We keep getting asked for a small humanoid robot that climbs a ladder on a trade-show stand. The customers mostly make drives and machine parts. They want a character in costume that stops people in the aisle, and they want visitors to see how it works. We'd build about four a year, each to order for one customer, with its own length of ladder screwed to the stand's wall. Parts and outside work have to stay under €25,000 a set.

The rungs must match the tall walls some customers already own: 45 mm round tube every 350 mm, 1.4 m clear between the rails. It should climb at least 1.8 m and come back down by itself, averaging 20 mm/s or better, all through an eight-hour indoor show day. I'd like it to look round at the crowd, 70 degrees to each side. Keep the robot under 1.5 m tall over everything and under 35 kg, so that two people can hang it up. The ladder should stay under 45 kg and 4.2 m, and nothing may stand more than 0.9 m out from the wall, because that's where the aisle starts.

People will stand right underneath. A power cut must leave it hanging where it is, and if it does lose its grip, no single failure may let it drop. No mains voltage above floor level. The operator needs a stop, and there has to be one on the robot too; a single electrical fault mustn't defeat either. It carries nothing but itself.

The designer's answer:

The rung pitch sets the work. A hand or foot must rise 350 mm plus whatever it needs to let go, and do the same going down. With no payload, the load is the robot itself. I budget 30 kg, or 294 N, and let any one limb carry half, 147 N. The mass hangs about 0.2 m out from the rungs, so with hands and feet two rungs apart it pulls at the hands and pushes at the feet with 294 × 0.2 / 0.7 = 84 N. I design the hooks for 150 N outward as well as 150 N down.

## Limbs flat to the ladder

A person climbs with the knees moving toward and away from the wall. Built that way, a 300 mm thigh would put the trunk about 300 mm further out and break the 0.9 m limit. The rungs are wide, so I swing the limbs like a frog's, in a plane parallel to the ladder and 67 mm in front of the rung axes.

A hook needs 20 mm of lift to let go, so each limb needs a 370 mm stroke. A 266.7 mm upper arm swinging ±50° gives 409 mm, and a 298.45 mm thigh at ±45° gives 422 mm. The trunk is 290 mm from hip to shoulder, the forearm 113 mm and the shank 303 mm. With the limbs at 37.5° that makes 706 + 565 × sin 37.5° = 1050 mm from feet to hands, exactly three rungs.

The lower limbs must stay upright so that the hooks meet the rungs squarely. Servos at elbows and knees would do it, but each drive weighs 2.6 kg. Four more take the robot to 40 kg, and they are the dearest parts. Instead a duplex roller chain runs inside each upper limb, from a 24-tooth sprocket fixed to the trunk to an equal one on the lower limb. As the upper limb swings, the lower one keeps its attitude. A parallel rod on upright cranks would also work, but at 50° its lever falls to 64%. That leaves five servos: four limbs and the neck.

The limb lengths are 42 and 47 chain pitches, giving even loops of 108 and 118 links. The chain may carry 1080 N on a 24.3 mm radius, or 26 N m. Its load comes from drag, because a foot slides 298 × (1 − cos 37.5°) = 62 mm along its rung in each stroke. At a friction of 0.3 and 212 N on the hook, the knee sees 64 N × 0.235 m = 15 N m. I size the parts for 25 N m, a drag of about 105 N.

With the thigh level the root drive needs 147 N × 0.298 m = 44 N m. The drag brings its worst case, some 23° off level, to √(147² + 64²) × 0.298 = 48 N m. A 0.6 N m servo through a 100:1 planetary gearhead gives the gearhead's rated 50 N m, and 100 N m at peak. A misstep that throws 250 N on one leg asks 75 N m. The 1 N m motor brake holds 100 N m at the joint. At 75 N m the 5 mm key sees 9.4 kN on 20 × 2 mm, 234 MPa, so the hub is 42CrMo4.

The upper limbs are 70 × 40 × 3 mm 6061 tube. With both 150 N loads on and the thigh 37.5° down, bending at its first 46 mm window is only about 16 MPa; the section is there to house the chain, 54 mm high over its plates. The 3 mm wall at the drive hub takes some 60 N m out of plane; its local stress has to be worked out before release, and it may need a doubler. Elbow and knee turn on an eccentric axle with 1.9 mm of throw, which can move the joint out by 3.2 mm as the chain wears.

## A hook that holds without power

A plain ratchet hook passes rungs on the way up but can't come down. Each hand and foot therefore has a pair of hook plates on a pivot. A spring swings them over the rung, and a rotary solenoid swings them back 35°. Without power they stay shut. The lip reaches past the line from the pivot through the rung's centre, so a loaded hook can't swing open until its limb lifts. Acetal saddles carry the load on the rung, and an acetal block on the limb takes the push toward it. An inductive switch confirms the rung before the limb pulls.

## People underneath

A counterweight would guard against a fall, but 30 kg of it would break the ladder's mass limit. I use two 3 mm wire tethers, each with its own roller and retractable arrester. The arresters lock at 0.5 m/s, four times the fastest pull of 125 mm/s. Each brakes with 600 N, so one alone stops 294 N. With both braking, the rollers load the head beam with 2400 N. On a 1.43 m span its 60 × 80 × 3 mm tube sees 47 MPa. The whole robot on one rung gives 37 MPa. Beside a weld 6063-T6 still yields only at about 65 MPa, so neither bends for good.

Everything above the floor runs on 24 V. The cable has 4 mm² supply cores and its own roller and spring reel; it loses about 1.1 V with all four limb servos at full current. The operator's stop cuts every core in the floor cabinet. The robot's own button has two contacts, read by a safety relay that finds shorts between them and drops two contactors in series. Two laser range switches, one looking at the floor and one at a plate on the top rung, cut the drives 20 mm beyond each end of travel.

Hook leads plug in at both ends and lie in open cleats, with one turn round each elbow or knee for slack.

## Built four a year

No tooling pays at this number. The hip plate, shoulder plate and side frames are 8 mm 6061, lasered and drilled; the covers are folded 2 mm 5052. Sprockets are turned and milled from C45. Hands, boots and head are printed in PA12, which gives rounded shapes without moulds. The ladder is welded aluminium tube. The suit covers only the left half: one side is the character and the other shows the works.

The trunk is bolted up first, then the drives go on. Each limb is built on the bench with both sprockets and its chain, slid onto its gearhead shaft and screwed from behind and from the front, so it also comes off whole. Back covers, head and suit follow. The suit peels off its hook-and-loop tape.

## Against the brief

- **Rungs:** met, 45 mm tube every 350 mm, 1.4 m clear. A bare leg reaches 463 mm from the robot's middle; the nearer rail is at 670 mm.
- **Travel:** met, six pitches or 2.1 m.
- **Speed:** 350 mm in 14.1 s, or 24.8 mm/s, by calculation. The hooks' 0.3 s strokes are to be tested.
- **Eight-hour day:** to be tested. At worst a limb's 48 N m is only 2 N m inside the continuous rating, which isn't proof while mass and friction are estimates. Both must be measured, and a limb that goes over needs a larger gearhead and servo; servo and solenoid temperatures need a full day's run.
- **Looking round:** met, 80° each way on every rung. The antennas' tips turn 103 mm from the neck's axis and the rollers start at 113 mm, so they pass however far the robot has crept to one side. With rods of 220 mm instead of 80 mm they would reach 167 mm, and the neck would have to stop at 45° on the top rung.
- **Robot height:** met, 1.34 m at most, with the arms up, the legs down and the hooks open.
- **Masses:** 30 kg for the robot and 37 kg for the ladder, both estimates to be weighed. The changes asked for below add some 2 kg of beams and 1 kg of davits, bolts and collars, which takes the ladder to some 40 kg.
- **Ladder height:** met, 3.79 m, or 3.95 m if the extra beams are stacked on the present ones.
- **Depth:** met, 0.67 m with an antenna turned straight back.
- **Wall fixing:** not shown. Forty 4.2 × 25 mm screws hold the ten wall plates; their grip under the weight and an arrest has to be calculated for each customer's wall, and I must ask what it's made of.
- **Power cut:** the brakes hold the limbs, with 100 N m against 48, and the springs keep the hooks shut, by calculation; to be tested.
- **Fall:** either tether alone stops the robot by calculation, but the single-failure target is missed where the two share a part: both eyes sit in one neck plate, both rollers turn on one M8 bolt under one beam, and both arresters are held by another. Each tether must get its own anchor plate on the trunk and its own bolt and beam at head and foot. All four beams can then have 2 mm walls: with 1200 N on a head beam they see 34 MPa, and together they weigh some 2 kg more than the two do now. The model that follows has none of the changes I ask for in this section, and it can't be released without them. A drop test comes before any show.
- **Voltage:** met, 24 V.
- **Stops:** two channels each, by design; fault tests are to be done, and the floor cabinet with the operator's stop is still to be drawn. The robot's is a 40 mm palm button whose face stands 17 mm in front of the guard; behind the guard it would take a thumb, not a palm.
- **Cost:** not costed, so the €25,000 is open until all parts and outside work are priced. Five servos instead of nine, bought gearheads and no tooling serve it.

Weak spots remain. Nothing centres the robot, so it can creep along the rungs, and beyond 78 mm the upper range switch begins to lose its plate. Collars clamped on the lowest rung, one outside each foot, must push it back at the end of every descent; higher up they would catch the suit's knee, which passes the rungs by some 5 mm. Their places and the drag they add have to be worked out, and the creep of one run up and down has to be tested against the 78 mm. The two bearings in each elbow and knee stand only 13 mm apart; about 10 N m of tipping in the climb puts some 760 N on each, and the full 150 N push at a foot makes it 25 N m and nearly 2 kN, so their life and play must be worked out before release; if either falls short, the bearings must be larger or further apart. The ankle lead has 6 mm to spare with the hook open; if it pulls on the first leg, it must be made longer. The ladder is one welded piece and travels at full length.

design.py (build123d, millimetres) builds the pieces and their assembly, and ends with product, the parts list, where each made piece names the folder of its shop programs. Its other words: bodies: what moves as one, the first standing still; joins: how the copies of a body hold; joints: a tree, each at 0 in the pose drawn; stops: copies that meet at the end of a range; couples: gears, screws, belts and cables; springs: their two ends; cables: drawn only; order: each copy with the way it comes from, and how far; show: about six seconds of the product at work; stands: false if it is held, hung or bolted down; mounted: what a wall, door or bench holds; slings: cloth or cord fast to two bodies; bends: pressed aside as the other moves; yearly: how many are made in a year; spec: the ratings, loads, sizes and flows of such a product; drives: what moves each axis; tools: tool points with their payload. Part 1 of 4:

FILE: design.py
"""A ladder-climbing exhibition humanoid with five servos, dressed on its left half, on a length of its ladder."""
import functools
import math
from bisect import bisect

from build123d import *


def sin(angle):
    return math.sin(math.radians(angle))


def cos(angle):
    return math.cos(math.radians(angle))


def polar(r, angle, centre=(0, 0)):
    return (centre[0] + r * cos(angle), centre[1] + r * sin(angle))


def ring(r, count, first=0):
    return [polar(r, first + 360 * k / count) for k in range(count)]


def both(*points):
    """Each point and its mirror image across the middle."""
    return [(side * x, y) for x, y in points for side in (1, -1)]


CLEAR = {3: 3.4, 4: 4.5, 5: 5.5, 6: 6.6, 8: 9}  # clearance holes
COARSE = {3: 0.5, 4: 0.7, 5: 0.8, 6: 1, 8: 1.25}  # thread pitches
SINK_D = {3: 6.72, 5: 11.2}  # countersinks for ISO 10642

# ---- Ladder
RUNG_PITCH, RUNG_D, RUNG_LENGTH, RUNGS = 350, 45, 1400, 10
RAIL, RAIL_LENGTH, LADDER_WALL = (30, 60), 3630, 2
BEAM, BEAM_WALL, BEAM_LENGTH = (60, 80), 3, RUNG_LENGTH + 2 * RAIL[0]  # head and foot beam take the tethers, with 47 MPa while both arresters brake
LADDER_X = -30
CAP_T, CAP_DEPTH = 4, 14
STAY, STAY_LENGTH, STAY_RUNGS = 30, 294, (2, 4, 6, 8, 10)
WALL_PLATE, WALL_SCREWS, WALL_HOLES = (92, 48, 6), both((39, 17), (39, -17)), [(30, 10), (-30, -10)]
WALL_Y = RAIL[1] / 2 + STAY_LENGTH + WALL_PLATE[2]
FOOT_RUNG = 4 * RUNG_PITCH
# The robot climbs three pitches either way, until its hands are on the top rung or its feet on the lowest; 20 further a limit cuts the drives
CLIMB = 3 * RUNG_PITCH + 20
TARGET, TARGET_T = (180, 50), 4  # plate on the top rung that the upper range switch sees

# ---- Tethers and supply cable: each runs over a roller of its own and down behind the ladder to its reel
TETHER_X, TETHER_Y, FALL_Y, TETHER_D, SUPPLY_D = 25, -120, 40, 3, 10
TURNBUCKLES, TURNBUCKLE_LENGTH = [(-TETHER_X, FOOT_RUNG + 155), (TETHER_X, FOOT_RUNG + 175)], 210  # x and z; they sink 1050 as the hands go to the top rung
TURNBUCKLE_EYE, TURNBUCKLE_SLOT, LOCKING_D = (9.5, 2.5), 36, 1.2  # radii of ring and wire; half the slot's length; the locking wire
FERRULE_D, FERRULE_LENGTH, ROPE_EYE_R = 7, 14, 8
EYE_BOLT_H, EYE_BOLT_RING = 20, (14, 4)  # the ring's centre above the neck plate; radii of ring and wire
SCREW_LINK_D, SCREW_LINK_R, SCREW_LINK_STRAIGHT = 6, 10, 44  # the link that opens between eye bolt and tether, 14 x 58 inside
LINE_R = (FALL_Y - TETHER_Y) / 2  # 8 diameters of the cable
ROLLER_D, ROLLER_W, GROOVE_PLAY, GROOVE_FLARE = 174, TETHER_X - 0.5, 1, 22.5  # the rims run 1.6 under the head beam, so that no line can jump
DAVIT_T, DAVIT_GAP, DAVIT_REACH, DAVIT_LAP = 6, 3 * TETHER_X, 88, 55
SLEEVE_D, SLEEVE_WALL = 12, 1.5  # the rollers turn on a tube that their bolt clamps between the davits
ROLLER_BORE = SLEEVE_D + 0.2
ARRESTER_D, ARRESTER_W, ARRESTER_RISE, ARRESTER_MOUTH = 120, 46, 88, 162  # heights from the anchor bolt
# At the lower limit 6.0 m of the reel's 8 m are out, and three turns stay on its drum
REEL_D, REEL_W, REEL_AT, REEL_MOUTH = 280, 120, (-455, 210), (115, 150, 70)
REEL_SCREWS = both((REEL_D / 2 + 16, 17), (REEL_D / 2 + 16, -17))

# ---- Chain: ANSI 25-2 duplex roller chain on 24 teeth; it may carry 1080 N, which is 26 N m
LINK, TEETH, CHAIN_ROLLER, CHAIN_PLATE, CHAIN_INSIDE, CHAIN_ROWS, CHAIN_WIDTH = 6.35, 24, 3.3, 5.8, 3.2, (3.2, -3.2), 12.8
PITCH_R = LINK / 2 / sin(180 / TEETH)
SPROCKET_D, SPROCKET_BODY, TOOTH_T, TOOTH_SEAT = 52, 42, 2.7, 1.75
RIM_HALF = CHAIN_ROWS[0] + TOOTH_T / 2

# ---- Skeleton
LIMB_Y, ROOT_X, SHOULDER_H = -67, 120, 290
UPPER_ARM, THIGH = 42 * LINK, 47 * LINK
FOREARM, SHANK = 113, 303
SPREAD = 37.5  # arms above and thighs below the horizontal
SHOULDER_SWING, HIP_SWING, HOOK_SWING, NECK_SWING = 50, 45, 35, 80
SEAT = (-LIMB_Y, 68)  # the rung's centre, ahead of and above a hook's pivot
HIP_Z = FOOT_RUNG - SEAT[1] + SHANK + THIGH * sin(SPREAD)  # heights in the trunk count from the hips
NECK_Y, HEAD_H, HEAD_TURN = -240, 513, 30

# ---- Upper arms and thighs: x runs along the limb, z toward the ladder
TUBE_W, TUBE_D, TUBE_WALL = 70, 40, 3
TUBE_IN = TUBE_D / 2 - TUBE_WALL
LIGHT_HOLES, LIGHT_D = [(97, 0), (158, 0)], 46
ROOT_HOLE = 54  # passes over the root sprocket
TIP, TIP_R, TIP_SPACER_D = (35, -26.5), 8.5, 18
THROAT, TIP_GAP, NOTCH_R = 125, 20, 5  # where the side walls end, before and beyond the joint
GUIDE_FROM_ROOT, GUIDES_FROM_JOINT, GUIDE_Y, GUIDE_D = 62, (85, 45), 12, 16  # rollers that keep a slack strand in line
DRAINS, DRAIN_D, DRAIN_Z = (145, 255), 3, -12  # in the outer side wall
FORK_PLAY = 0.2  # spacers go between the walls with this play, which their bolts then take up

# ---- Shoulder and hip drives
PLATE_BACK, PLATE_T, PILOT_LEAD = -105, 8, 0.4
GEAR_FACE = PLATE_BACK - LIMB_Y
GEAR_SQUARE, GEAR_CASE, GEAR_LENGTH, GEAR_PILOT, GEAR_RATIO, GEAR_CLOCK = 60, 54, 80, 50, 100, 15  # the length takes in the motor adapter
GEAR_BOLTS, SPROCKET_BOLTS = ring(35, 4, 45), ring(36, 4)
SHAFT_D, SHAFT_END, KEY, KEY_LENGTH = 16, 37, 5, 25  # key to DIN 6885
SERVO_SQUARE, SERVO_PILOT, SERVO_SHAFT = 56.4, 38.1, 8  # NEMA 23 flange
CLAMP_AT, CLAMP_SEAT = (8, 9 - GEAR_LENGTH), 4  # the screw of the input's slit collar
SERVO_BOLTS = both((23.57, 23.57), (23.57, -23.57))
MOTOR_LENGTH, BRAKE_LENGTH, DRIVER_LENGTH = 54, 22, 18
MAIN_BEARING, JOINT_BEARING, BEARING_FIT = (25, 37, 7), (17, 30, 7), 0.008  # 6805 and 6903, and the interference of their outer rings
SLIDE = 0.01  # comes off a shaft that slides into a bearing or a reamed hole
PRESS = 0.02  # how far a pressed plastic part stands over its hole, on each side
FLANGE_D, FLANGE_T, SPIGOT_END, SPIGOT_BORE = 84, 6, 6, 34
FLANGE_Z = GEAR_FACE + PLATE_T
HUB_D, HUB_T, HUB_PILOT, HUB_END = 50, 8, 25, 20.5
HUB_BOLTS = ring(19, 6, 30)
END_WASHER = (24, 3)

# ---- Elbows and knees
CHEEK_W, CHEEK_T, CHEEK_GAP, CHEEK_HOLE = 50, 3, 24, 26.5
JOINT_BOLTS, BEARING_SINK = ring(18, 3), 2
# The axle is an eccentric: its hexagon turns it to tension the chain, and its cap clamps it. From its setting it takes up 3.2, or 1.1 % of wear
THROW, AXLE_SETTING, AXLE_SEATS, AXLE_HEX, AXLE_HEAD_T = 1.9, 135, (21, 13), 27, 4  # front and back seat
AXLE_CAP, AXLE_CAP_T, AXLE_CAP_RECESS, AXLE_SCREWS, AXLE_THREAD = 32, 4, 1.5, ring(3.8, 3), 8
SPACER_D, SPACER_BORE, SPACER_NECK, SPACER_FLANGE = 21, 17.2, 26, 28
FOREARM_END, SHANK_END = FOREARM - 22, SHANK - 153
FOREARM_BOLTS, SHANK_BOLTS = [(68, -9), (83, 17)], [(74, 17), (112, -17)]
FOREARM_BLOCK, SHANK_BLOCK, BLOCK_BEVEL = 52, 66, 50  # the tongues start clear of the chain

# ---- Hooks: x runs toward the ladder, y up and z along the rung; all this is under the shells
BLADE_T, WRIST_BLADE_END, ANKLE_BLADE_END, BLADE_ROOT_R = 10, 108, -26, 3.5
HOOK_T, HOOK_GAP, HOOK_LOBE, HOOK_TOP = 5, 12.2, 19, 130
HOOK_OUT = HOOK_GAP / 2 + HOOK_T
HOOK_IN_R, HOOK_OUT_R, HOOK_LIP = 26, 38, 20  # the lip ends 20 degrees above the rung's middle, past dead centre
PIN_D, BUSH_D, BUSH_FLANGE, CROSS_PIN_D, TANG = 10, 12, 18, 3, 3
POST_D, POST_GROOVE, STOP_POST, SPRING_POST = 10, (7, 2), (-17, 100), (-23, 14)  # the groove takes the spring's loop
ANCHOR_Y, ANCHOR_D, ANCHOR_NECK = 62, 5, 3.4
# Spring lengths count inside the hooks. It is wound open, without initial tension; with the hook's weight it shuts with 0.05 to 0.11 N m over the whole swing
SPRING_D, SPRING_WIRE, SPRING_COILS, SPRING_FREE = 10, 1, 27, 49
SPRING_FOOT, SPRING_TOP = SPRING_POST[1] - POST_GROOVE[0] / 2, ANCHOR_Y + ANCHOR_NECK / 2
SPRING_LENGTH = SPRING_TOP - SPRING_FOOT
SADDLE_IN, SADDLE_OUT, SADDLE_T, SADDLE_ARC = 22.55, 37, 10, 116
SADDLE_MID, SADDLE_BOLT_R, SADDLE_BOLT_ARC = HOOK_LIP + SADDLE_ARC / 2, 31.5, 36
SADDLE_BOLTS = [polar(SADDLE_BOLT_R, SADDLE_MID + way * SADDLE_BOLT_ARC, SEAT) for way in (1, -1)]
RUB_DEPTH, RUB_LENGTH, RUB_FACE, RUB_BOLTS = SEAT[0] - RUNG_D / 2 - 1 - CHEEK_GAP / 2, 56, 20, (-17, 17)
SOLENOID_D, SOLENOID_LENGTH, SOLENOID_SEAT, SOLENOID_BOLTS = 42, 22, 15, [(0, 13), (0, -13)]
SENSOR, SENSOR_BOLT = (28, 12, 7), (22, 68)
BOOT_BOLT, HAND_BOLT, PEG, PEG_D = (-3, 122), (25, 122), (-5, 60), 6

# ---- Hook leads: each is plugged in at both ends, and lies in open cleats on the side toward the ladder
LEAD_D, LEAD_COIL_R = 4.5, 25  # one turn round the axle's head gives the joint its slack
CLEAT_W, CLEAT_T, CLEAT_REACH, CLEAT_RISE = 8, 3, 13, 8
FOREARM_CLEAT, SHANK_CLEAT, SHANK_CLEAT_TURN = (82, 7), (142, 7), 10  # the shank's cleat aims the lead past the saddle
PLUG_THREAD, PLUG_NOSE, PLUG_LENGTH = 8, 6, 26  # M8 connector to IEC 61076-2-104
JUNCTION, JUNCTION_SOCKET, JUNCTION_FOOT = ((-23, 6), (-18, 18)), (-16, 16), (12, 3)  # it has the solenoid's height and screws; its foot lifts it over a post's screw
WRIST_JUNCTION = (2, 96)  # here its plug keeps its distance from the cleat as the hook swings; at the ankle it stands on the pivot
LEAD_WAY = (135, 41, 84, 34)  # opening in a boot's top: inner radius, two angles, width
# The bow between the last cleat and the plug, with the hook shut: places and headings. It is 106 long at a wrist, whose open hook needs 95, and 131 at an ankle, which needs 125
WRIST_BOW = [(25, -12, -11, (1, 10, -8)), (-2, 12, -34, (-9, 5, 0))]
ANKLE_BOW = [(14, 130, -30.5, (-5, -8, -3)), (-6, 95, -35, (-1, -10, 1))]

# ---- Boots and hands
SHELL_WALL, BOOT_W, BOOT_EDGE = 2.5, 82, 8
BOOT_SIDE = [(-40, 142, 11), (-45, 74, 22), (-88, 21, 12), (-26, -28, 14), (114, -28, 11), (112, 126, 30), (62, 146, 60)]  # corner and radius
BOOT_JAW = [(-4, -45), (-1, -17), (14, 101), (130, 103), (130, -45)]
BOOT_HOLE = 4
INSTEP_R, INSTEP_W = 150, 54  # the instep passes under the shank
# Sections of a right hand: height, back, front, thumb side, outer side
FIST = [(-20, -36, 55, -37, 37), (0, -40, 58, -38, 39), (25, -51, 66, -44, 47), (60, -54, 90, -46, 52), (95, -49, 110, -45, 53),
        (120, -39, 110, -43, 51), (140, -17, 106, -41, 48), (153, 8, 99, -37, 43), (160, 30, 88, -30, 35)]
THUMB = [(12, -30, -12, -38, -28), (28, -41, -2, -52, -28), (50, -46, 4, -61, -28), (72, -45, 8, -65, -28), (88, -40, 8, -63, -29), (97, -31, 2, -57, -32), (101, -22, -6, -50, -38)]
THUMB_BLEND = 3
WRIST_SCOOP = [(-13, -22), (-52, 16), (-52, -22)]  # across and up: clears the upper arm at the foot of its stroke
PALM = [(10, -30), (18, 45), (40, 100), (130, 106), (130, -30)]

# ---- Trunk: x across, h above the hips
PLATE_R = 46
HIP_PLATE_TOP, SHOULDER_PLATE_FOOT, WAIST_HALF = 133, 173, 140
HIP_WINDOWS, SHOULDER_WINDOWS = [(0, 0, 56), (0, 88, 56)], [(0, 268, 60)]  # x, h, diameter
LIMB_SOCKET_AT, LIMB_SOCKET_D, LIMB_SOCKET_OUT = (42, 20), 12, 2  # for the hook leads, beyond the height of shoulder and hip
FRAME_X, FRAME_T, FRAME_TOP = 62, 8, 323
HIP_FRAME_BOLTS, SHOULDER_FRAME_BOLTS = (-22, 48, 118), (188, 245, 308)
BACK_Y, SHEET, BEND_R = -286, 2, 2  # inner face of the back plates
LAMP_BAR_Y, RECESS = -270, (146, 287)
FRAME_WINDOWS = [(-196, 12, 140, 56), (-188, 190, 126, 66), (-188, 272, 126, 56)]  # y, h, length, height
NECK_PLATE_T, NECK_PLATE_BOLTS = 6, (-130, -200, -262)
INLET_D, INLET_NOSE, INLET_OUT, SUPPLY_PLUG = 20, 17, 12, 56  # M17 hybrid connector
BACK_POST, BACK_POST_D = (117, 198), 12
UPPER_BACK = [(135, 149), (160, 166), (184, 263), (98, 311)]  # the right half's corners
UPPER_HOLES = [(0, 255, 72), (114, 249, 72), (-114, 249, 72), (57, 185, 56), (-57, 185, 56), (50, 279, 3), (-50, 279, 3)]
UPPER_BOLT_H, LIP = 300, 10
LOWER_HALF, LOWER_TOP, LOWER_BEND = 148, 137, -36
LOWER_HOLES, LOWER_HOLE_H, LOWER_HOLE_D, LOWER_PIN_HOLE = (-102, 0, 102), -27, 58, (34, 12)
FACET, FACET_ANGLE, FACET_HALF = 42, 40, 140
BELLY, BELLY_ANGLE, BELLY_HALF = 150, 60, (92, 76)
STRAP_BOLTS, STRAP_W, STRAP_T = (130, 160), 14, 4
GUARD, GUARD_AT, GUARD_T, GUARD_LID_T, GUARD_RIM, GUARD_HOLE = (150, 94), (75, 74), 10, 3, 6, 42
GUARD_BOLTS = (52, 102)
STOP_AT, KEY_AT, SWITCH_D = (31, 74), (108, 76), 22
STOP_HEAD = (40, 18, 30)  # diameter, underside and face; it stands in front of the guard, for a palm
LAMP_H, LAMP_BAR_W, LAMP_THREAD = 268, 30, 12
BOARD, BOARD_CORNER, BOARD_T, BOARD_H, BOARD_LIFT = (100, 170), 3, 1.6, 128, 10
BOARD_BOLTS = both((44, 78), (44, -13), (44, -78))
SOCKETS = {"supply": (-14, 74), "contactors": (14, 74), "right shoulder": (42, 54), "left shoulder": (-42, 54), "right hip": (42, 28), "left hip": (-42, 28),
           "neck": (42, 2), "clamp": (-42, 2), "right wrist": (44, -26), "left wrist": (-44, -26), "right ankle": (44, -52), "left ankle": (-44, -52),
           "control": (-31, 74), "upper range": (31, 74), "lamp": (-26, 46), "coil 1": (26, 46), "coil 2": (26, 21), "relay": (-21, 21),
           "lower range": (-22, -78), "stop": (8, -78), "key": (26, -78)}
UNIT_AT, UNIT_BOLTS = (-195, 102), (-46, 46)  # y and h of the brake resistor, outside the left frame
CONTACTOR, CONTACTOR_Y, CONTACTOR_BOLTS, CONTACTOR_WIRE_Z = (45, 54, 73), (-206, -160), [(-15, -32), (15, 32)], 44  # two, outside the right frame
RELAY, RELAY_Y, RELAY_BOLTS = (84, 90, 22.5), -236, [(-32, -32), (32, 32)]  # the safety relay, inside the left frame
# Laser range switches on the side toward the ladder: one on the hip plate sees the floor, one on spacers on the shoulder plate sees the target
RANGE, RANGE_BOLTS, LOWER_RANGE_AT, UPPER_RANGE_AT, RANGE_LIFT = (44, 25, 20), both((18.5, 0)), (20, 44), (0, 312), 30

# ---- Neck and head
NECK_SQUARE, NECK_GEAR_LENGTH, NECK_MOTOR_LENGTH, NECK_RATIO, NECK_PILOT, NECK_SHAFT = 42, 40, 62, 25, 22, 8  # NEMA 17
NECK_BOLTS = both((15.5, 15.5), (15.5, -15.5))
PINION_BORE, PINION_FLAT, PINION_SET = 5, 2, 7 - NECK_GEAR_LENGTH  # a set screw holds the sun pinion on the motor shaft's flat
NECK_POST_D, NECK_POST_H, NECK_FLANGE, NECK_FLANGE_T, NECK_SET_H = 20, FRAME_TOP + 8, 48, 6, 9
NECK_BUSH_D, NECK_BUSH_LENGTH = 23, 10  # the bush in the neck's column keeps a knock on the head off the gearhead's shaft
COLUMN_D, COLUMN_H, COLUMN_FOOT, COLUMN_FOOT_T, COLUMN_FLOOR, COLUMN_KEY_HOLE = 30, 62, 54, 4, 1.5, 6
HEAD_BOLTS = ring(17, 3, 90)
HEAD_R, JAW_DEPTH, JAW_FULLNESS, JAW_TILT, HEAD_FLOOR, HEAD_WALL, HAIR_STEP = 96, 113, 2.4, 9, -110, 3, 3
NECK_POST_LENGTH = HEAD_H + HEAD_FLOOR - NECK_POST_H
JAW_SEAM, JAW_SEAM_R = -88, 0.6
HAIRLINE = [(-31, -130, 0), (-23, -15, 16), (10, -15, 14), (24, -42, 6), (38, -42, 6), (44, 44, 30), (120, 54, 0)]  # ahead, up, radius
EYE, EYE_SPREAD, EYE_RISE = (12, 19), 28, -3
EAR, EAR_DROP = (12, 17), 24
ANTENNA_LEAN, ANTENNA_RAKE, ANTENNA_FOOT, ANTENNA_LENGTH, ANTENNA_D, INSERT_LENGTH = 27, 5, 90, 80, 4, 8  # the tips turn 103 from the neck's axis, 10 short of the rollers
DROP_R, DROP_TAIL, DROP_SOCKET = 16, 46, 28

# ---- Suit: the back and front are sewn together in the limbs' plane; z counts from two pitches under the feet's rung
CLOTH, SEAM_ALLOWANCE, FOLD = 1, 6, 14
# Sections: z, outer edge, crest, inner edge, height of the back, fullness outside and inside
SUIT = [(768, -398, -357, -316, 23, 3, 3), (790, -398, -357, -316, 23, 3, 3), (814, -397, -357, -317, 25, 3, 3), (836, -402, -352, -305, 39, 2.5, 2.4),
        (866, -406, -342, -283, 54, 2.1, 2.2), (904, -416, -320, -252, 70, 1.9, 2), (940, -422, -285, -216, 88, 1.8, 2), (972, -405, -240, -166, 114, 1.65, 2),
        (998, -382, -195, -100, 148, 1.6, 2.2), (1024, -362, -155, 15, 194, 1.6, 2.8), (1048, -346, -135, 108, 225, 1.6, 4.5), (1078, -328, -135, 150, 233, 1.6, 6),
        (1120, -298, -135, 150, 233, 1.7, 6), (1170, -255, -135, 150, 233, 2, 6), (1225, -214, -135, 150, 233, 2.6, 6), (1265, -216, -137, 150, 233, 2.7, 6),
        (1310, -258, -150, 150, 233, 2.4, 6), (1360, -298, -165, 150, 233, 2.2, 6), (1410, -326, -165, 140, 233, 2, 6), (1448, -346, -165, 110, 228, 1.9, 5),
        (1480, -364, -180, 35, 200, 1.9, 3), (1510, -382, -225, -65, 150, 2, 2.4), (1540, -396, -275, -150, 102, 2.2, 2.2), (1575, -402, -312, -222, 68, 2.4, 2.3),
        (1612, -390, -330, -268, 46, 2.6, 2.6), (1638, -374, -332, -288, 27, 3, 3), (1650, -373, -332, -291, 23, 3, 3), (1668, -373, -332, -291, 23, 3, 3)]
ANKLE_HEM, WAIST_SEAM, WRIST_HEM, TROUSER_EDGE, JACKET_EDGE, SUIT_FRONT, CUFF_FRONT = 779, 1250, 1657, -8, -74, 38, 30
CROTCH, ARMPIT = (-10, 1015), (-150, 1250)  # the folds fan out from here
# The vest's edges: z, outer, inner
VEST = [(1052, -40, -8), (1071, -56, -4), (1143, -68, -3), (1212, -79, -3), (1260, -114, -4), (1320, -148, -34), (1374, -171, -42), (1425, -177, -46), (1450, -181, -49), (1470, -186, -62)]
HEM_W, VEST_SEAM, VEST_ROLL, CUFF_BANDS, WRIST_BAND, CROTCH_SEAM_X = 24, 1240, 1340, (808, 832), 1636, -44
VEST_CURL, VEST_CURL_R = (-19, -240, 1428), 31  # the rolled edge ends in a curl over the back plate
COLLAR = [(62, 0), (61, 12), (58, 20), (57, 33), (54, 41), (52.5, 53), (50.5, 61), (49, 70)]  # radius, height
TAPE, TAPE_X, TAPE_H, CUFF_TAPE, FRONT_TAPE, FRONT_TAPE_Y = (20, 20), -98, (70, 198), (8, 12), (12, 8), -15  # hook-and-loop pads


# ======== Features
def rod(d, z0, z1, at=((0, 0),), mode=Mode.ADD, on=Plane.XY):
    """Round bosses from z0 to z1 of a plane."""
    with Locations(*[on.location * Pos(x, y, min(z0, z1)) for x, y in at]):
        Cylinder(d / 2, abs(z1 - z0), align=(Align.CENTER, Align.CENTER, Align.MIN), mode=mode)


def bore(d, z0, z1, at=((0, 0),), on=Plane.XY):
    rod(d, z0, z1, at, Mode.SUBTRACT, on)


def brick(x, y, z, mode=Mode.ADD):
    """A block between two values on each axis."""
    with Locations((min(x), min(y), min(z))):
        Box(abs(x[1] - x[0]), abs(y[1] - y[0]), abs(z[1] - z[0]), align=Align.MIN, mode=mode)


def tap_drill_depth(d, depth):
    return depth + 3 * COARSE[d]


def tapped(d, depth, mouths):
    """Blind tapped holes with their drills' run-out; a mouth is a point and the way in."""
    core, deep = (d - COARSE[d]) / 2, tap_drill_depth(d, depth)
    tool = Solid.revolve(half_section([(0, 0), (d / 2, 0), (d / 2, depth), (core, depth), (core, deep), (0, deep + 0.6 * core)]), 360, Axis.Z)
    add([tool.moved(Plane(at, z_dir=way).location) for at, way in mouths], mode=Mode.SUBTRACT)


def half_section(points):
    return Face(Wire.make_polygon([(r, 0, z) for r, z in points]))


def shape(corners):
    """A flat outline through corners (x, y) or (x, y, radius)."""
    face = Face(Wire.make_polygon([c[:2] for c in corners]))
    for x, y, r in (c for c in corners if len(c) > 2 and c[2]):
        face = face.fillet_2d(r, [face.vertices().sort_by_distance((x, y, 0))[0]])
    return face if face.normal_at().Z > 0 else -face


def mirrored(half):
    """The corners of an outline from those of its right half."""
    return [*half, *[(-x, *rest) for x, *rest in reversed(half)]]


def disc(d, at=(0, 0)):
    return Face(Wire.make_circle(d / 2)).moved(Pos(*at))


def slab(face, z0, z1, mode=Mode.ADD):
    extrude(face.moved(Pos(0, 0, z0)), z1 - z0, dir=(0, 0, 1), mode=mode)


def turned(profile):
    """A plain turned piece from its half section (radius, z)."""
    with BuildPart() as piece:
        revolve(half_section(profile), Axis.Z)
    return piece.part


def sleeve(d, hole, length, edge=0.3):
    """The half section of a bush with broken outer edges."""
    return [(hole / 2, 0), (d / 2 - edge, 0), (d / 2, edge), (d / 2, length - edge), (d / 2 - edge, length), (hole / 2, length)]


def blend(rows, at):
    """The row at any station, on curves through the given rows that never overshoot them."""
    k = min(max(bisect([r[0] for r in rows], at) - 1, 0), len(rows) - 2)

    def rate(i):
        i = min(max(i, 0), len(rows) - 2)
        return [(b - a) / (rows[i + 1][0] - rows[i][0]) for a, b in zip(rows[i], rows[i + 1])]

    def slope(i):
        return [2 * p * q / (p + q) if p * q > 0 else 0 for p, q in zip(rate(i - 1), rate(i))]

    h = rows[k + 1][0] - rows[k][0]
    t = (at - rows[k][0]) / h
    return [(1 + 2 * t) * (1 - t) ** 2 * a + t * (1 - t) ** 2 * h * p + t * t * (3 - 2 * t) * b + t * t * (t - 1) * h * q
            for a, b, p, q in zip(rows[k], rows[k + 1], slope(k), slope(k + 1))]


def full(value, power):
    return math.copysign(abs(value) ** (2 / power), value)


def sculpted(rows, power, wall=0.0):
    """A smooth body up the y axis through rows (y, x0, x1, z0, z1). With a wall: the room inside, open below."""
    low, high, count = rows[0][0] - bool(wall), rows[-1][0] - wall, 20
    sections = []
    for k in range(count):
        y = low + (high - low) * sin(90 * k / (count - 1))
        here, below, above = (blend(rows, y + step) for step in (0, -1, 1))
        x0, x1, z0, z1 = (here[i] + way * wall * math.hypot(1, (above[i] - below[i]) / 2) for i, way in ((1, 1), (2, -1), (3, 1), (4, -1)))
        reach = [(a, (abs(cos(a)) ** power + abs(sin(a)) ** power) ** (-1 / power)) for a in range(0, 360, 15)]
        points = [((x0 + x1 + (x1 - x0) * r * cos(a)) / 2, y, (z0 + z1 + (z1 - z0) * r * sin(a)) / 2) for a, r in reach]
        sections.append(Wire([Edge.make_spline(points, periodic=True, parameters=list(range(len(points) + 1)))]))
    return Solid.make_loft(sections)


# ======== Standard parts
def hexagon(flats, z0, z1, mode=Mode.ADD):
    slab(shape(ring(flats / 2 / cos(30), 6)), z0, z1, mode)


@functools.cache
def cap_screw(d, length):
    """ISO 4762"""
    head, key = {3: (5.5, 2.5), 4: (7, 3), 5: (8.5, 4), 8: (13, 6)}[d]
    with BuildPart() as screw:
        revolve(half_section([(0, -length), (0.38 * d, -length), (d / 2, 0.12 * d - length), (d / 2, 0), (head / 2, 0), (head / 2, 0.9 * d), (0.45 * head, d), (0, d)]), Axis.Z)
        hexagon(key, 0.45 * d, d, Mode.SUBTRACT)
    return screw.part


@functools.cache
def button_screw(d, length):
    """ISO 7380"""
    head, key, high = 1.9 * d, {3: 2, 4: 2.5, 5: 3}[d], 0.55 * d
    with BuildPart() as screw:
        revolve(half_section([(0, -length), (0.38 * d, -length), (d / 2, 0.12 * d - length), (d / 2, 0), (head / 2, 0), (head / 2, 0.15 * high),
                              (0.45 * head, 0.4 * high), (0.21 * head, high), (0, high)]), Axis.Z)
        hexagon(key, 0.35 * high, high, Mode.SUBTRACT)
    return screw.part


@functools.cache
def sunk_screw(d, length):
    """ISO 10642"""
    head, key = SINK_D[d], {3: 2, 5: 3}[d]
    with BuildPart() as screw:
        revolve(half_section([(0, -length), (0.4 * d, -length), (d / 2, 0.1 * d - length), (d / 2, (d - head) / 2), (head / 2, 0), (0, 0)]), Axis.Z)
        hexagon(key, -0.4 * d, 0, Mode.SUBTRACT)
    return screw.part


@functools.cache
def make_wall_screw():
    with BuildPart() as screw:
        revolve(half_section([(0, -25), (0.4, -25), (2.1, -21.6), (2.1, 0), (4, 0), (4, 2), (2.6, 3.5), (0, 3.5)]), Axis.Z)
        brick((-2, 2), (-0.4, 0.4), (1.7, 3.5), Mode.SUBTRACT)
        brick((-0.4, 0.4), (-2, 2), (1.7, 3.5), Mode.SUBTRACT)
    return screw.part


@functools.cache
def nut(d, flats, high, collar=0):
    """A hexagon nut; with a collar, ISO 10511."""
    with BuildPart() as piece:
        hexagon(flats, 0, high)
        if collar:
            rod(0.92 * flats, high, high + collar)
        bore(d, 0, high + collar)
    return piece.part


@functools.cache
def plain_ring(hole, d, high):
    with BuildPart() as piece:
        rod(d, 0, high)
        bore(hole, 0, high)
    return piece.part


RING_WALL = {MAIN_BEARING: 1.9, JOINT_BEARING: 2.1}


def inner_ring(size):
    return plain_ring(size[0], size[0] + 2 * RING_WALL[size], size[2])


@functools.cache
def outer_ring(size):
    """The outer ring of a sealed ball bearing, with its seals."""
    seal, land, out, wide = size[0] / 2 + RING_WALL[size] + 0.05, size[1] / 2 - RING_WALL[size], size[1] / 2, size[2]
    return turned([(seal, 0.3), (land, 0.3), (land, 0), (out, 0), (out, wide), (land, wide), (land, wide - 0.3), (seal, wide - 0.3)])


def set_screw(d, length):
    """ISO 4026"""
    with BuildPart() as screw:
        revolve(half_section([(0, -length), (0.38 * d, -length), (d / 2, 0.12 * d - length), (d / 2, 0), (0, 0)]), Axis.Z)
        hexagon(d / 2, -d / 2, 0, Mode.SUBTRACT)
    return screw.part


# ======== Head
def skull(grow):
    """The head's form, grown or shrunk all round: a ball above, a fuller jaw below that juts forward."""
    r, deep = HEAD_R + grow, JAW_DEPTH + grow
    crown = [(r * sin(a), 0, r * cos(a)) for a in range(0, 90, 15)]
    reach = [(a, (cos(a) ** JAW_FULLNESS + sin(a) ** JAW_FULLNESS) ** (-1 / JAW_FULLNESS)) for a in range(0, 90, 15)]
    points = [*crown, *[(r * k * cos(a), 0, -deep * k * sin(a)) for a, k in reach], (0, 0, -deep)]
    outline = Wire([Edge.make_spline(points, [(1, 0, 0), (-1, 0, 0)]), Edge.make_line(points[-1], points[0])])
    return Solid.revolve(Face(outline), 360, Axis.Z).rotate(Axis.Z, -90).rotate(Axis.X, JAW_TILT)


def under_hairline():
    side = shape([*HAIRLINE, (HAIRLINE[-1][0], HAIRLINE[0][1])])
    return Solid.extrude(side.moved(Plane.YZ.offset(-2 * HEAD_R).location), (4 * HEAD_R, 0, 0))


def on_head(azimuth, rise, r=0):
    """A plane r out from the head's centre, facing outward, with y up."""
    out = Vector(sin(azimuth) * cos(rise), cos(azimuth) * cos(rise), sin(rise))
    return Plane(out * r, x_dir=(-cos(azimuth), sin(azimuth), 0), z_dir=out)


def eye_seat(side):
    return on_head(side * EYE_SPREAD, EYE_RISE, HEAD_R - 2.5)


def antenna_line(side):
    return Plane((0, 0, 0), z_dir=(side * sin(ANTENNA_LEAN), -sin(ANTENNA_RAKE), cos(ANTENNA_LEAN)))


def oval(half_axes, plane, z0, z1):
    face = Face(Wire.make_ellipse(half_axes[1], half_axes[0])).moved(plane.location * Pos(0, 0, z0) * Rot(0, 0, 90))
    return Solid.extrude(face, plane.z_dir * (z1 - z0))


def make_face_shell():
    with BuildPart() as face:
        add(skull(0))
        with Locations(Rot(JAW_TILT, 0, 0) * Pos(0, 0, JAW_SEAM)):  # the seam round the jaw
            Torus(HEAD_R * (1 - (-JAW_SEAM / JAW_DEPTH) ** JAW_FULLNESS) ** (1 / JAW_FULLNESS), JAW_SEAM_R, mode=Mode.SUBTRACT)
        for side in (1, -1):
            seat = on_head(side * 91, -EAR_DROP, HEAD_R + 3)
            ear = oval(EAR, seat, -8, 5)
            add(ear.fillet(2.5, ear.faces().sort_by(Axis(seat.origin, seat.z_dir))[-1].edges()))
            add(oval((EAR[0] - 6, EAR[1] - 6), seat, 2, 6), mode=Mode.SUBTRACT)
        add(skull(-HEAD_WALL), mode=Mode.SUBTRACT)
        for side in (1, -1):
            add(oval((EYE[0] + 1.6, EYE[1] + 1.6), eye_seat(side), -3.5, 0.1))
            add(oval((EYE[0] + 0.2, EYE[1] + 0.2), eye_seat(side), 0, 8), mode=Mode.SUBTRACT)
        rod(NECK_FLANGE + 4, HEAD_FLOOR, HEAD_FLOOR + 8)
        brick((-80, 80), (-80, 80), (HEAD_FLOOR - 20, HEAD_FLOOR), Mode.SUBTRACT)
        bore(CLEAR[4], HEAD_FLOOR, HEAD_FLOOR + 8, HEAD_BOLTS)
        bore(10.3, HEAD_FLOOR, HEAD_FLOOR + 8)  # centres on the neck post
        add(under_hairline(), mode=Mode.INTERSECT)
    return face.part


def make_hair_shell():
    with BuildPart() as hair:
        add(skull(HAIR_STEP))
        add(skull(1 - HEAD_WALL), mode=Mode.SUBTRACT)
        for side in (1, -1):
            rod(14, ANTENNA_FOOT - 4, HEAD_R, on=antenna_line(side))
            bore(ANTENNA_D + 1, ANTENNA_FOOT - 4, HEAD_R + 8, on=antenna_line(side))  # for a heat-set insert
        add(under_hairline(), mode=Mode.SUBTRACT)
        brick((-80, 80), (-80, 80), (HEAD_FLOOR - 20, HEAD_FLOOR), Mode.SUBTRACT)
    return hair.part


@functools.cache
def make_eye():
    with BuildPart() as eye:
        add(oval(EYE, Plane.XY, 0, 6))
        with Locations((0, 0, -55.5)):
            Sphere(60, rotation=(90, 0, 0), mode=Mode.INTERSECT)
    return eye.part


@functools.cache
def make_antenna():
    with BuildPart() as antenna:
        rod(ANTENNA_D, 0, ANTENNA_LENGTH)
    return antenna.part


@functools.cache
def make_antenna_tip():
    with BuildPart() as tip:
        with BuildSketch(Plane.XZ):
            with BuildLine():
                cheek = polar(DROP_R, -16, (0, DROP_TAIL))
                Polyline((0, DROP_TAIL + DROP_R), (0, 0), (3.2, 0), cheek)
                RadiusArc(cheek, (0, DROP_TAIL + DROP_R), -DROP_R)
            make_face()
        revolve(axis=Axis.Z)
        bore(ANTENNA_D + 0.2, 0, DROP_SOCKET)
    return tip.part


# ======== Boots and hands
ACROSS = Plane((0, 0, 0), x_dir=(0, 0, -1), z_dir=(1, 0, 0))  # a hook, seen from the ladder


def shell_boss(at, side, reach):
    """A counterbored boss from a shell's side wall in to a hook plate."""
    rod(13, side * HOOK_OUT, side * reach, [at])
    bore(CLEAR[4], side * HOOK_OUT, side * (reach + 20), [at])
    bore(8.5, side * (HOOK_OUT + 5), side * (reach + 20), [at])


def boot_last(wall):
    """The boot's form, or with a wall the room in it."""
    side = shape(BOOT_SIDE)
    with BuildPart() as last:
        slab(Face(side.outer_wire().offset_2d(-wall)) if wall else side, wall - BOOT_W / 2, BOOT_W / 2 - wall)
        fillet([e for f in last.faces().filter_by(Plane.XY) for e in f.edges()], BOOT_EDGE - wall)
        instep = shape([(0, 0), (0, 2 * INSTEP_R), (2 * INSTEP_R, 2 * INSTEP_R), (2 * INSTEP_R, 0)]).cut(disc(2 * (INSTEP_R - wall)))
        slab(instep.face(), -INSTEP_W / 2 - wall, INSTEP_W / 2 + wall, Mode.SUBTRACT)
    return last.part


@functools.cache
def make_boot_right_half():
    outside, room = boot_last(0), boot_last(SHELL_WALL)
    with BuildPart() as half:
        add(outside)
        add(room, mode=Mode.SUBTRACT)
        brick((-200, 200), (-200, 200), (-BOOT_W, 0.2), Mode.SUBTRACT)
        slab(shape(BOOT_JAW), 0, BOOT_W, Mode.SUBTRACT)
        slab(shape([(-14, 100), (-14, 180), polar(220, 83 - HOOK_SWING), polar(120, 83 - HOOK_SWING)]), 0, BLADE_T / 2 + 1.5, Mode.SUBTRACT)  # the blade's way
        brick((-31, 20), (-45, -16), (0, 22), Mode.SUBTRACT)  # drain notch under the ankle
        bore(BOOT_HOLE, 0, BOOT_W, [(-BOOT_EDGE, 0)])
        shell_boss(BOOT_BOLT, 1, BOOT_W / 2 - 1)
        rod(11, HOOK_OUT, BOOT_W / 2 - 1, [PEG])
        rod(PEG_D - 0.3, HOOK_OUT - 4, HOOK_OUT, [PEG])
    return half.part


@functools.cache
def make_boot_left_half():
    r, start, end, width = LEAD_WAY
    with BuildPart() as half:
        add(make_boot_right_half().mirror(Plane.XY))
        slab(shape([polar(r, start), polar(2 * r, start), polar(2 * r, end), polar(r, end)]), -width, 0, Mode.SUBTRACT)
    return half.part


@functools.cache
def make_right_hand():
    with BuildPart() as hand:
        add(sculpted(FIST, 5))
        add(sculpted(THUMB, 2.8))
        fillet(hand.edges(Select.NEW), THUMB_BLEND)
        add(sculpted(FIST, 5, SHELL_WALL), mode=Mode.SUBTRACT)
        slab(shape(PALM), -80, 80, Mode.SUBTRACT)
        extrude(shape([(-z, y) for z, y in WRIST_SCOOP]).moved(ACROSS.location), 80, both=True, mode=Mode.SUBTRACT)
        _, _, _, inner, outer = blend(FIST, HAND_BOLT[1] + 6)
        shell_boss(HAND_BOLT, 1, outer - 1)
        shell_boss(HAND_BOLT, -1, -inner - 1)
        brick((14, 24), (HOOK_TOP + 0.2, FIST[-2][0] + 0.5), (-HOOK_OUT, HOOK_OUT))  # rests on the hook plates
    return hand.part


def make_left_hand():
    return make_right_hand().mirror(Plane.XY)


# ======== Suit: y counts from the seam
def step(value, start, end):
    t = min(max((value - start) / (end - start), 0), 1)
    return t * t * (3 - 2 * t)


def folds(x, z):
    """How far the cloth's folds stand out of the back."""
    high = 0
    for (x0, z0), count, weight in ((CROTCH, 26, step(z, 1250, 1190)), (ARMPIT, 28, step(z, 1270, 1330) * step(x + (z - 1268) / 4, -145, -195))):
        r, angle = math.hypot(x - x0, z - z0), math.atan2(z - z0, x0 - x)
        wave = math.sin(count * angle + 1.3 * math.sin(r / 60 + 5 * angle) + 1.1 * math.sin(9 * angle))
        high += weight * step(r, 80, 300) * FOLD * (0.5 + 0.5 * wave) ** 1.6
    over_plates = step(x, -230, -135) * step(z, 1030, 1110) * step(z, 1500, 1440)
    return high * (1 - over_plates) * step(z, 812, 870) * step(z, 1642, 1590)


def gathers(t, z):
    """The pleats of the elastic cuffs."""
    return (step(z, 830, 805) + step(z, 1620, 1642)) * 1.3 * (1 - cos(1440 * t)) * step(abs(t), 0.1, 0.3) * step(abs(t), 0.9, 0.7)


def back_point(t, z):
    _, outer, crest, inner, high, n_out, n_in = blend(SUIT, z)
    power, edge = (n_out, outer) if t < 0 else (n_in, inner)
    angle = 90 * abs(t)
    reach = (sin(angle) ** power + abs(cos(angle)) ** power) ** (-1 / power)
    x = crest + (edge - crest) * reach * sin(angle) + math.copysign(3, t) * (1 - reach * cos(angle)) ** 2
    y = (high + SEAM_ALLOWANCE) * reach * cos(angle) - SEAM_ALLOWANCE
    return x, y + (gathers(t, z) + folds(x, z)) * step(y, 0, 0.4 * high)


@functools.cache
def seams(z):
    """Where the back meets the front on the outer and on the inner side."""
    share = math.degrees(math.atan(SEAM_ALLOWANCE / (blend(SUIT, z)[4] + SEAM_ALLOWANCE))) / 90
    return back_point(share - 1, z)[0], back_point(1 - share, z)[0]


def front_point(t, z):
    """The front lies flat, to pass the rungs."""
    (outer, inner), round_off = seams(z), 12
    high = SUIT_FRONT - (SUIT_FRONT - CUFF_FRONT) * step(blend(SUIT, z)[4], 50, SUIT[0][4]) + SEAM_ALLOWANCE
    half = (inner - outer) / 2 + round_off * math.atanh(SEAM_ALLOWANCE / high)
    across = half * sin(80 * t) / sin(80)
    return (outer + inner) / 2 + across, high * math.tanh((half + across) / round_off) * math.tanh((half - across) / round_off) - SEAM_ALLOWANCE


def suit_point(t, z, front):
    """The inside of the cloth, from t = -1 beyond the outer seam to 1 beyond the inner one."""
    x, y = front_point(t, z) if front else back_point(t, z)
    return Vector(x, y if front else -y, z)


def lifted(t, z, front, lift):
    """The point lift outside the suit's inner face."""
    p = suit_point(t, z, front)
    along = suit_point(min(t + 0.01, 1), z, front) - suit_point(max(t - 0.01, -1), z, front)
    up = suit_point(t, z + 1, front) - suit_point(t, z - 1, front)
    return p + along.cross(up).normalized() * (-lift if front else lift)


def cloth_line(z, front, lift):
    """One level section of the cloth."""
    points, count = [], 33 if front else 57
    for k in range(count):
        t = 2 * k / (count - 1) - 1
        p = lifted(t, 2 * z - lifted(t, z, front, lift).Z, front, lift) if lift else suit_point(t, z, front)
        points.append((p.X, p.Y, z))
    return Edge.make_spline(points, parameters=list(range(count)))


def cloth_loft(z0, z1, front, lift, solid=False):
    """The cloth between two heights; solid gives the pad that it is shaped over."""
    count, sections = max(round((z1 - z0) / 9), 18) + 1, []
    for k in range(count):
        z = z0 + (z1 - z0) * k / (count - 1)
        inside = cloth_line(z, front, lift)
        if solid:
            sections.append(Wire([inside, Edge.make_line(inside @ 1, inside @ 0)]))
        else:
            outside = cloth_line(z, front, lift + CLOTH)
            sections.append(Wire([inside, Edge.make_line(inside @ 1, outside @ 1), outside, Edge.make_line(outside @ 0, inside @ 0)]))
    return Solid.make_loft(sections)


# Panel: the heights that it is cut from, front or back, its layer, and its trim in x and z
PANELS = {
    "trouser back": (ANKLE_HEM - 9, WAIST_SEAM + 9, False, 0, (-500, TROUSER_EDGE), (ANKLE_HEM, WAIST_SEAM)),
    "trouser front": (ANKLE_HEM - 9, WAIST_SEAM + 9, True, 0, (-500, TROUSER_EDGE), (ANKLE_HEM, WAIST_SEAM)),
    "jacket back": (WAIST_SEAM - 9, WRIST_HEM + 9, False, 0, (-500, JACKET_EDGE), (WAIST_SEAM, WRIST_HEM)),
    "jacket front": (WAIST_SEAM - 9, WRIST_HEM + 9, True, 0, (-500, JACKET_EDGE), (WAIST_SEAM, WRIST_HEM)),
    "vest hem": (988, VEST[0][0] + 12, False, CLOTH, (TROUSER_EDGE - HEM_W, TROUSER_EDGE), (900, VEST[0][0])),
}


def panel(name):
    z0, z1, front, lift, x, z = PANELS[name]
    with BuildPart() as cloth:
        add(cloth_loft(z0, z1, front, lift))
        brick(x, (0, 300 if front else -300), z, Mode.INTERSECT)
    return cloth.part


def back_height(x, z):
    """How far the suit's back stands behind the seam."""
    low, high = -1, 1
    for _ in range(24):
        middle = (low + high) / 2
        low, high = (middle, high) if back_point(middle, z)[0] < x else (low, middle)
    return back_point(low, z)[1]


def vest_line(z, lift):
    _, outer, inner = blend(VEST, z)
    points = []
    for k in range(13):
        x = outer + (inner - outer) * k / 12
        high = back_height(x, z)
        slant = math.hypot(1, back_height(x + 1, z) - high, back_height(x, z + 1) - high)
        points.append((x, -high - lift * slant, z))
    return Edge.make_spline(points, parameters=list(range(len(points))))


def vest_loft(solid=False):
    """The vest, which lies on the suit; solid gives its pad. Both run on past the hems."""
    sections, count = [], 60
    for k in range(-2, count + 2):
        z = VEST[0][0] + (VEST[-1][0] - VEST[0][0]) * k / (count - 1)
        inside = vest_line(z, CLOTH)
        other = Edge.make_line(*[(p.X, -100, z) for p in (inside @ 0, inside @ 1)]) if solid else vest_line(z, 2 * CLOTH)
        sections.append(Wire([inside, Edge.make_line(inside @ 1, other @ 1), other, Edge.make_line(other @ 0, inside @ 0)]))
    return Solid.make_loft(sections)


def make_trouser_back():
    return panel("trouser back")


def make_trouser_front():
    return panel("trouser front")


def make_jacket_back():
    return panel("jacket back")


def make_jacket_front():
    return panel("jacket front")


def make_vest():
    with BuildPart() as vest:
        add(vest_loft())
        brick((-300, 0), (-300, 0), (VEST[0][0], VEST[-1][0]), Mode.INTERSECT)
    return vest.part


def make_vest_hem():
    return panel("vest hem")


def collar_line(lift):
    return Edge.make_spline([(r + lift, 0, h) for r, h in COLLAR])


def make_collar():
    inside, outside = collar_line(0), collar_line(CLOTH)
    with BuildPart() as collar:
        revolve(Face(Wire([inside, Edge.make_line(inside @ 1, outside @ 1), outside, Edge.make_line(outside @ 0, inside @ 0)])), Axis.Z)
    return collar.part


# ======== Ladder
def box_tube(size, length, wall=LADDER_WALL):
    with BuildPart() as tube:
        with BuildSketch():
            Rectangle(*size)
            Rectangle(size[0] - 2 * wall, size[1] - 2 * wall, mode=Mode.SUBTRACT)
        extrude(amount=length)
    return tube.part


@functools.cache
def make_rail():
    return box_tube(RAIL, RAIL_LENGTH)


@functools.cache
def make_beam():
    return box_tube(BEAM, BEAM_LENGTH, BEAM_WALL)


@functools.cache
def make_beam_cap():
    with BuildPart() as cap:
        slab(rounded(*BEAM, 1), 0, CAP_T)
        slab(rounded(*[size - 2 * BEAM_WALL + 2 * PRESS for size in BEAM], 1), -CAP_DEPTH, 0)  # its ribs, which fold 0.5 a side
        slab(rounded(*[size - 2 * BEAM_WALL - 4 for size in BEAM], 1), -CAP_DEPTH, 0, Mode.SUBTRACT)
    return cap.part


@functools.cache
def make_stay():
    return box_tube((STAY, STAY), STAY_LENGTH)


@functools.cache
def make_rung():
    return plain_ring(RUNG_D - 2 * LADDER_WALL, RUNG_D, RUNG_LENGTH)


def flat_piece(face, thickness, holes=()):
    """A piece of plate with drilled holes: (diameter, places)."""
    with BuildPart() as plate:
        slab(face, 0, thickness)
        for d, places in holes:
            bore(d, 0, thickness, places)
    return plate.part


def rounded(w, h, r, at=(0, 0)):
    return shape([(at[0] + x * w / 2, at[1] + y * h / 2, r) for x, y in ((1, 1), (-1, 1), (-1, -1), (1, -1))])


def wall_plate_face():
    return rounded(*WALL_PLATE[:2], 5).cut(*[disc(10, at) for at in WALL_HOLES]).face()


@functools.cache
def make_wall_plate():
    return flat_piece(wall_plate_face(), WALL_PLATE[2], [(CLEAR[4], WALL_SCREWS)])


def target_face():
    """Its straight edge lies against the rung, on whose axis y = 0 lies."""
    (width, reach), edge = TARGET, -RUNG_D / 2
    return shape(mirrored([(width / 2, edge - reach, 10), (width / 2, edge)]))


def make_range_target():
    return flat_piece(target_face(), TARGET_T)


DAVIT_HOLE = (-FALL_Y, -DAVIT_REACH)


def davit_face():
    """It reaches round three sides of a beam, on which y = 0 lies."""
    half, (x, y), boss = BEAM[0] / 2, DAVIT_HOLE, 20
    cheek = shape([(x - boss, DAVIT_LAP, 8), (-half, DAVIT_LAP), (-half, 0), (half, 0), (half, DAVIT_LAP), (half + boss, DAVIT_LAP, 8), (half + boss, -boss, boss),
                   (x + boss / 2, y - boss, boss), (x - boss, y - boss, 15)])
    return cheek.cut(disc(CLEAR[8], DAVIT_HOLE)).face()


@functools.cache
def make_davit():
    return flat_piece(davit_face(), DAVIT_T)


ROLLER = sleeve(ROLLER_D, ROLLER_BORE, ROLLER_W, 1)


def groove(line):
    """A flared groove whose floor and flanks lie round a line of this diameter."""
    floor, top = LINE_R - line / 2, ROLLER_D / 2 + 0.5
    half = (line + GROOVE_PLAY) / 2 * (1 - sin(GROOVE_FLARE)) / cos(GROOVE_FLARE)
    lip = half + (top - floor) * sin(GROOVE_FLARE) / cos(GROOVE_FLARE)
    return [(r, ROLLER_W / 2 + z) for r, z in ((floor, -half), (floor, half), (top, lip), (top, -lip))]


def roller(line):
    with BuildPart() as sheave:
        revolve(half_section(ROLLER), Axis.Z)
        revolve(half_section(groove(line)), Axis.Z, mode=Mode.SUBTRACT)
    return sheave.part


@functools.cache
def make_tether_roller():
    return roller(TETHER_D)


def make_cable_roller():
    return roller(SUPPLY_D)


def make_roller_sleeve():
    return plain_ring(SLEEVE_D - 2 * SLEEVE_WALL, SLEEVE_D, DAVIT_GAP)


def make_arrester_spacer():
    return plain_ring(SLEEVE_D - 2 * SLEEVE_WALL, SLEEVE_D, TETHER_X)


UPWARD = Plane((0, 0, 0), x_dir=(1, 0, 0), z_dir=(0, 1, 0))


@functools.cache
def make_arrester():
    with BuildPart() as case:
        rod(ARRESTER_D, -ARRESTER_W / 2, ARRESTER_W / 2, [(0, ARRESTER_RISE)])
        fillet(case.edges().filter_by(GeomType.CIRCLE), 8)
        slab(rounded(30, 56, 12, (0, 13)), -TETHER_X / 2, TETHER_X / 2)  # anchor lug
        rod(16, ARRESTER_RISE, ARRESTER_MOUTH, on=UPWARD)
        bore(TETHER_D + 2, ARRESTER_MOUTH - 20, ARRESTER_MOUTH, on=UPWARD)
        bore(CLEAR[8], -TETHER_X, TETHER_X)
    return case.part

def make_cable_reel():
    x, y, z = REEL_MOUTH
    with BuildPart() as case:
        rod(REEL_D, 0, REEL_W)
        fillet(case.faces().sort_by(Axis.Z)[-1].edges(), 12)
        slab(rounded(REEL_D + 52, WALL_PLATE[1], 5), 0, WALL_PLATE[2])
        rod(28, 0, y, [(x, -z)], on=UPWARD)
        bore(SUPPLY_D + 4, y - 30, y, [(x, -z)], UPWARD)
        bore(CLEAR[4], 0, WALL_PLATE[2], REEL_SCREWS)
    return case.part


@functools.cache
def make_rope_eye():
    with BuildPart() as eye:
        Torus(ROPE_EYE_R, TETHER_D / 2, rotation=(0, 90, 0))
        rod(FERRULE_D, ROPE_EYE_R - 2, ROPE_EYE_R + FERRULE_LENGTH)
    return eye.part


@functools.cache
def make_screw_link():
    half = SCREW_LINK_STRAIGHT / 2
    with BuildPart() as link:
        with BuildSketch(Plane.XY.offset(half)) as wire:
            with Locations((SCREW_LINK_R, 0)):
                Circle(SCREW_LINK_D / 2)
        revolve(wire.sketch, Axis((0, 0, half), (0, -1, 0)), 180)
        mirror(about=Plane.XY)
        rod(SCREW_LINK_D, -half, half, both((SCREW_LINK_R, 0)))
        slab(shape(ring(5.5, 6, 30)).moved(Pos(SCREW_LINK_R, 0)), -12, 12)  # the sleeve that screws its gate of 14 shut
    return link.part


TURNBUCKLE_EYE_AT = TURNBUCKLE_LENGTH / 2 - sum(TURNBUCKLE_EYE)


@functools.cache
def make_turnbuckle():
    with BuildPart() as buckle:
        rod(13, -48, 48)
        brick((-3.5, 3.5), (-10, 10), (-TURNBUCKLE_SLOT, TURNBUCKLE_SLOT), Mode.SUBTRACT)
        for way in (1, -1):
            rod(6, way * 16, way * (TURNBUCKLE_EYE_AT - 9))
            with Locations((0, 0, way * TURNBUCKLE_EYE_AT)):
                Torus(*TURNBUCKLE_EYE, rotation=(90, 0, 0))
    return buckle.part


# ======== Shoulder and hip drives: z = 0 is the gearhead's mounting face
CLAMP_PLANE = Plane((0, 0, CLAMP_AT[1]), x_dir=(1, 0, 0), z_dir=(0, 1, 0))


CARRIER = (-50, -18)  # the two planet stages; the output's bearings lie ahead of them
CLAMP_END = 15 - GEAR_LENGTH


@functools.cache
def make_gearhead():
    with BuildPart() as case:
        slab(rounded(GEAR_SQUARE, GEAR_SQUARE, 3), -GEAR_CASE, 0)
        for end, seat in ((-24, -11), (-GEAR_CASE, -34)):  # flutes with the heads of the case's tie bolts
            bore(15, end, seat, ring(38, 4, 45))
            rod(7, seat - 4, seat, GEAR_BOLTS)
            bore(3.2, seat - 4, seat - 2, GEAR_BOLTS)
        for z in (-25, -33):  # the ring gear lies between these seams
            slab(rounded(70, 70, 3).cut(rounded(GEAR_SQUARE - 1, GEAR_SQUARE - 1, 3)).face(), z - 0.5, z + 0.5, Mode.SUBTRACT)
        rod(GEAR_PILOT, 0, 5)
        bore(20.1, -GEAR_CASE, 5)
        bore(44, *CARRIER)
        bore(5, -10, 0, GEAR_BOLTS)
    return case.part


@functools.cache
def make_gearhead_adapter():
    with BuildPart() as adapter:
        slab(rounded(GEAR_SQUARE, GEAR_SQUARE, 5), -GEAR_LENGTH, -GEAR_CASE)
        bore(20.1, -GEAR_LENGTH, -GEAR_CASE)
        bore(30, -GEAR_LENGTH, CLAMP_END + 1)
        bore(8, 0, GEAR_SQUARE, [(CLAMP_AT[0], 0)], CLAMP_PLANE)  # for the clamp screw's key
        bore(SERVO_PILOT + 0.05, -GEAR_LENGTH, 2.5 - GEAR_LENGTH)
        bore(4, -GEAR_LENGTH, 10 - GEAR_LENGTH, SERVO_BOLTS)
    return adapter.part


KEY_Z = PLATE_T + 15


def key_face(width=KEY):
    return rounded(width, KEY_LENGTH, width / 2 - 0.01, (0, KEY_Z))


@functools.cache
def make_gearhead_output():
    with BuildPart() as output:
        rod(43.5, CARRIER[0] + 0.05, CARRIER[1] - 0.05)  # planet carrier
        rod(20, CARRIER[1] - 0.05, PLATE_T)
        rod(SHAFT_D - SLIDE, PLATE_T, SHAFT_END)
        chamfer(output.faces().sort_by(Axis.Z)[-1].edges(), 0.5)
        add(Solid.extrude(key_face(KEY - 0.02).moved(Plane.YZ.offset(SHAFT_D / 2 - 3).location), (KEY, 0, 0)), mode=Mode.SUBTRACT)  # keyway P9
        bore(5, SHAFT_END - 14, SHAFT_END)
    return output.part


@functools.cache
def make_gearhead_input():
    with BuildPart() as sun:
        rod(20, CLAMP_END, CARRIER[0] - 0.2)
        rod(26, 3 - GEAR_LENGTH, CLAMP_END)
        bore(SERVO_SHAFT, 3 - GEAR_LENGTH, 20.5 - GEAR_LENGTH)
        brick((0, 13), (-0.5, 0.5), (-GEAR_LENGTH, CLAMP_END + 3), Mode.SUBTRACT)
        for d, start, end in ((4, -13, 0), (CLEAR[4], 0, CLAMP_SEAT), (7.5, CLAMP_SEAT, 13)):
            bore(d, start, end, [(CLAMP_AT[0], 0)], CLAMP_PLANE)
    return sun.part


@functools.cache
def make_key():
    with BuildPart() as key:
        extrude(key_face().moved(Plane.YZ.offset(SHAFT_D / 2 - 3).location), KEY, dir=(1, 0, 0))
    return key.part


def servo_body(z0, z1):
    slab(rounded(SERVO_SQUARE, SERVO_SQUARE, 4).cut(*[rounded(20, 20, 5, (x * 1.21, y * 1.21)) for x, y in SERVO_BOLTS]).face(), z0, z1)


@functools.cache
def make_servo_motor():
    with BuildPart() as motor:
        slab(rounded(SERVO_SQUARE, SERVO_SQUARE, 4), -5, 0)
        servo_body(-MOTOR_LENGTH, -5)
        rod(SERVO_PILOT, 0, 1.6)
        bore(CLEAR[4], -5, 0, SERVO_BOLTS)
        bore(30.6, 8 - MOTOR_LENGTH, -8)
        bore(SERVO_SHAFT + 0.1, -MOTOR_LENGTH, 1.6)
    return motor.part


@functools.cache
def make_servo_brake():
    with BuildPart() as brake:
        rod(54, -MOTOR_LENGTH - BRAKE_LENGTH, -MOTOR_LENGTH)
        bore(41, -MOTOR_LENGTH - 9, -MOTOR_LENGTH - 4)
        bore(SERVO_SHAFT + 0.1, -MOTOR_LENGTH - BRAKE_LENGTH, -MOTOR_LENGTH)
    return brake.part


SERVO_LENGTH = MOTOR_LENGTH + BRAKE_LENGTH + DRIVER_LENGTH
SERVO_SOCKET = (SERVO_SQUARE / 2 + 3, DRIVER_LENGTH / 2 - SERVO_LENGTH)  # y and z: on the side toward the waist


@functools.cache
def make_servo_driver():
    with BuildPart() as driver:
        servo_body(-SERVO_LENGTH, DRIVER_LENGTH - SERVO_LENGTH)
        bore(14, DRIVER_LENGTH - SERVO_LENGTH - 6, DRIVER_LENGTH - SERVO_LENGTH)  # encoder pocket
        brick((-11, 11), (SERVO_SQUARE / 2, SERVO_SOCKET[0]), (SERVO_SOCKET[1] - 5, SERVO_SOCKET[1] + 5))  # keyed socket for supply and bus
    return driver.part


@functools.cache
def make_servo_rotor():
    with BuildPart() as rotor:
        rod(SERVO_SHAFT, DRIVER_LENGTH - SERVO_LENGTH - 4, 20)
        rod(30, 8.05 - MOTOR_LENGTH, -8.05)
        rod(40, -MOTOR_LENGTH - 8.5, -MOTOR_LENGTH - 4.5)  # brake disc
    return rotor.part


def tooth_gap():
    """The way through one gap from tip to tip: flank, roller seat (two ends), flank."""
    seat = polar(TOOTH_SEAT, 120, (PITCH_R, 0))
    flank = polar(4.5, 30, seat)
    return [flank, seat, (seat[0], -seat[1]), (flank[0], -flank[1])]


def cut_teeth():
    a, b, c, d = tooth_gap()
    gap = Face(Wire([Edge.make_line(a, b), Edge.make_three_point_arc(b, (PITCH_R - TOOTH_SEAT, 0), c), Edge.make_line(c, d), Edge.make_line(d, a)]))
    tool = Solid.extrude(gap.moved(Pos(0, 0, -RIM_HALF)), (0, 0, 2 * RIM_HALF))
    for k in range(TEETH):
        add(tool.rotate(Axis.Z, 360 * (k + 0.5) / TEETH), mode=Mode.SUBTRACT)
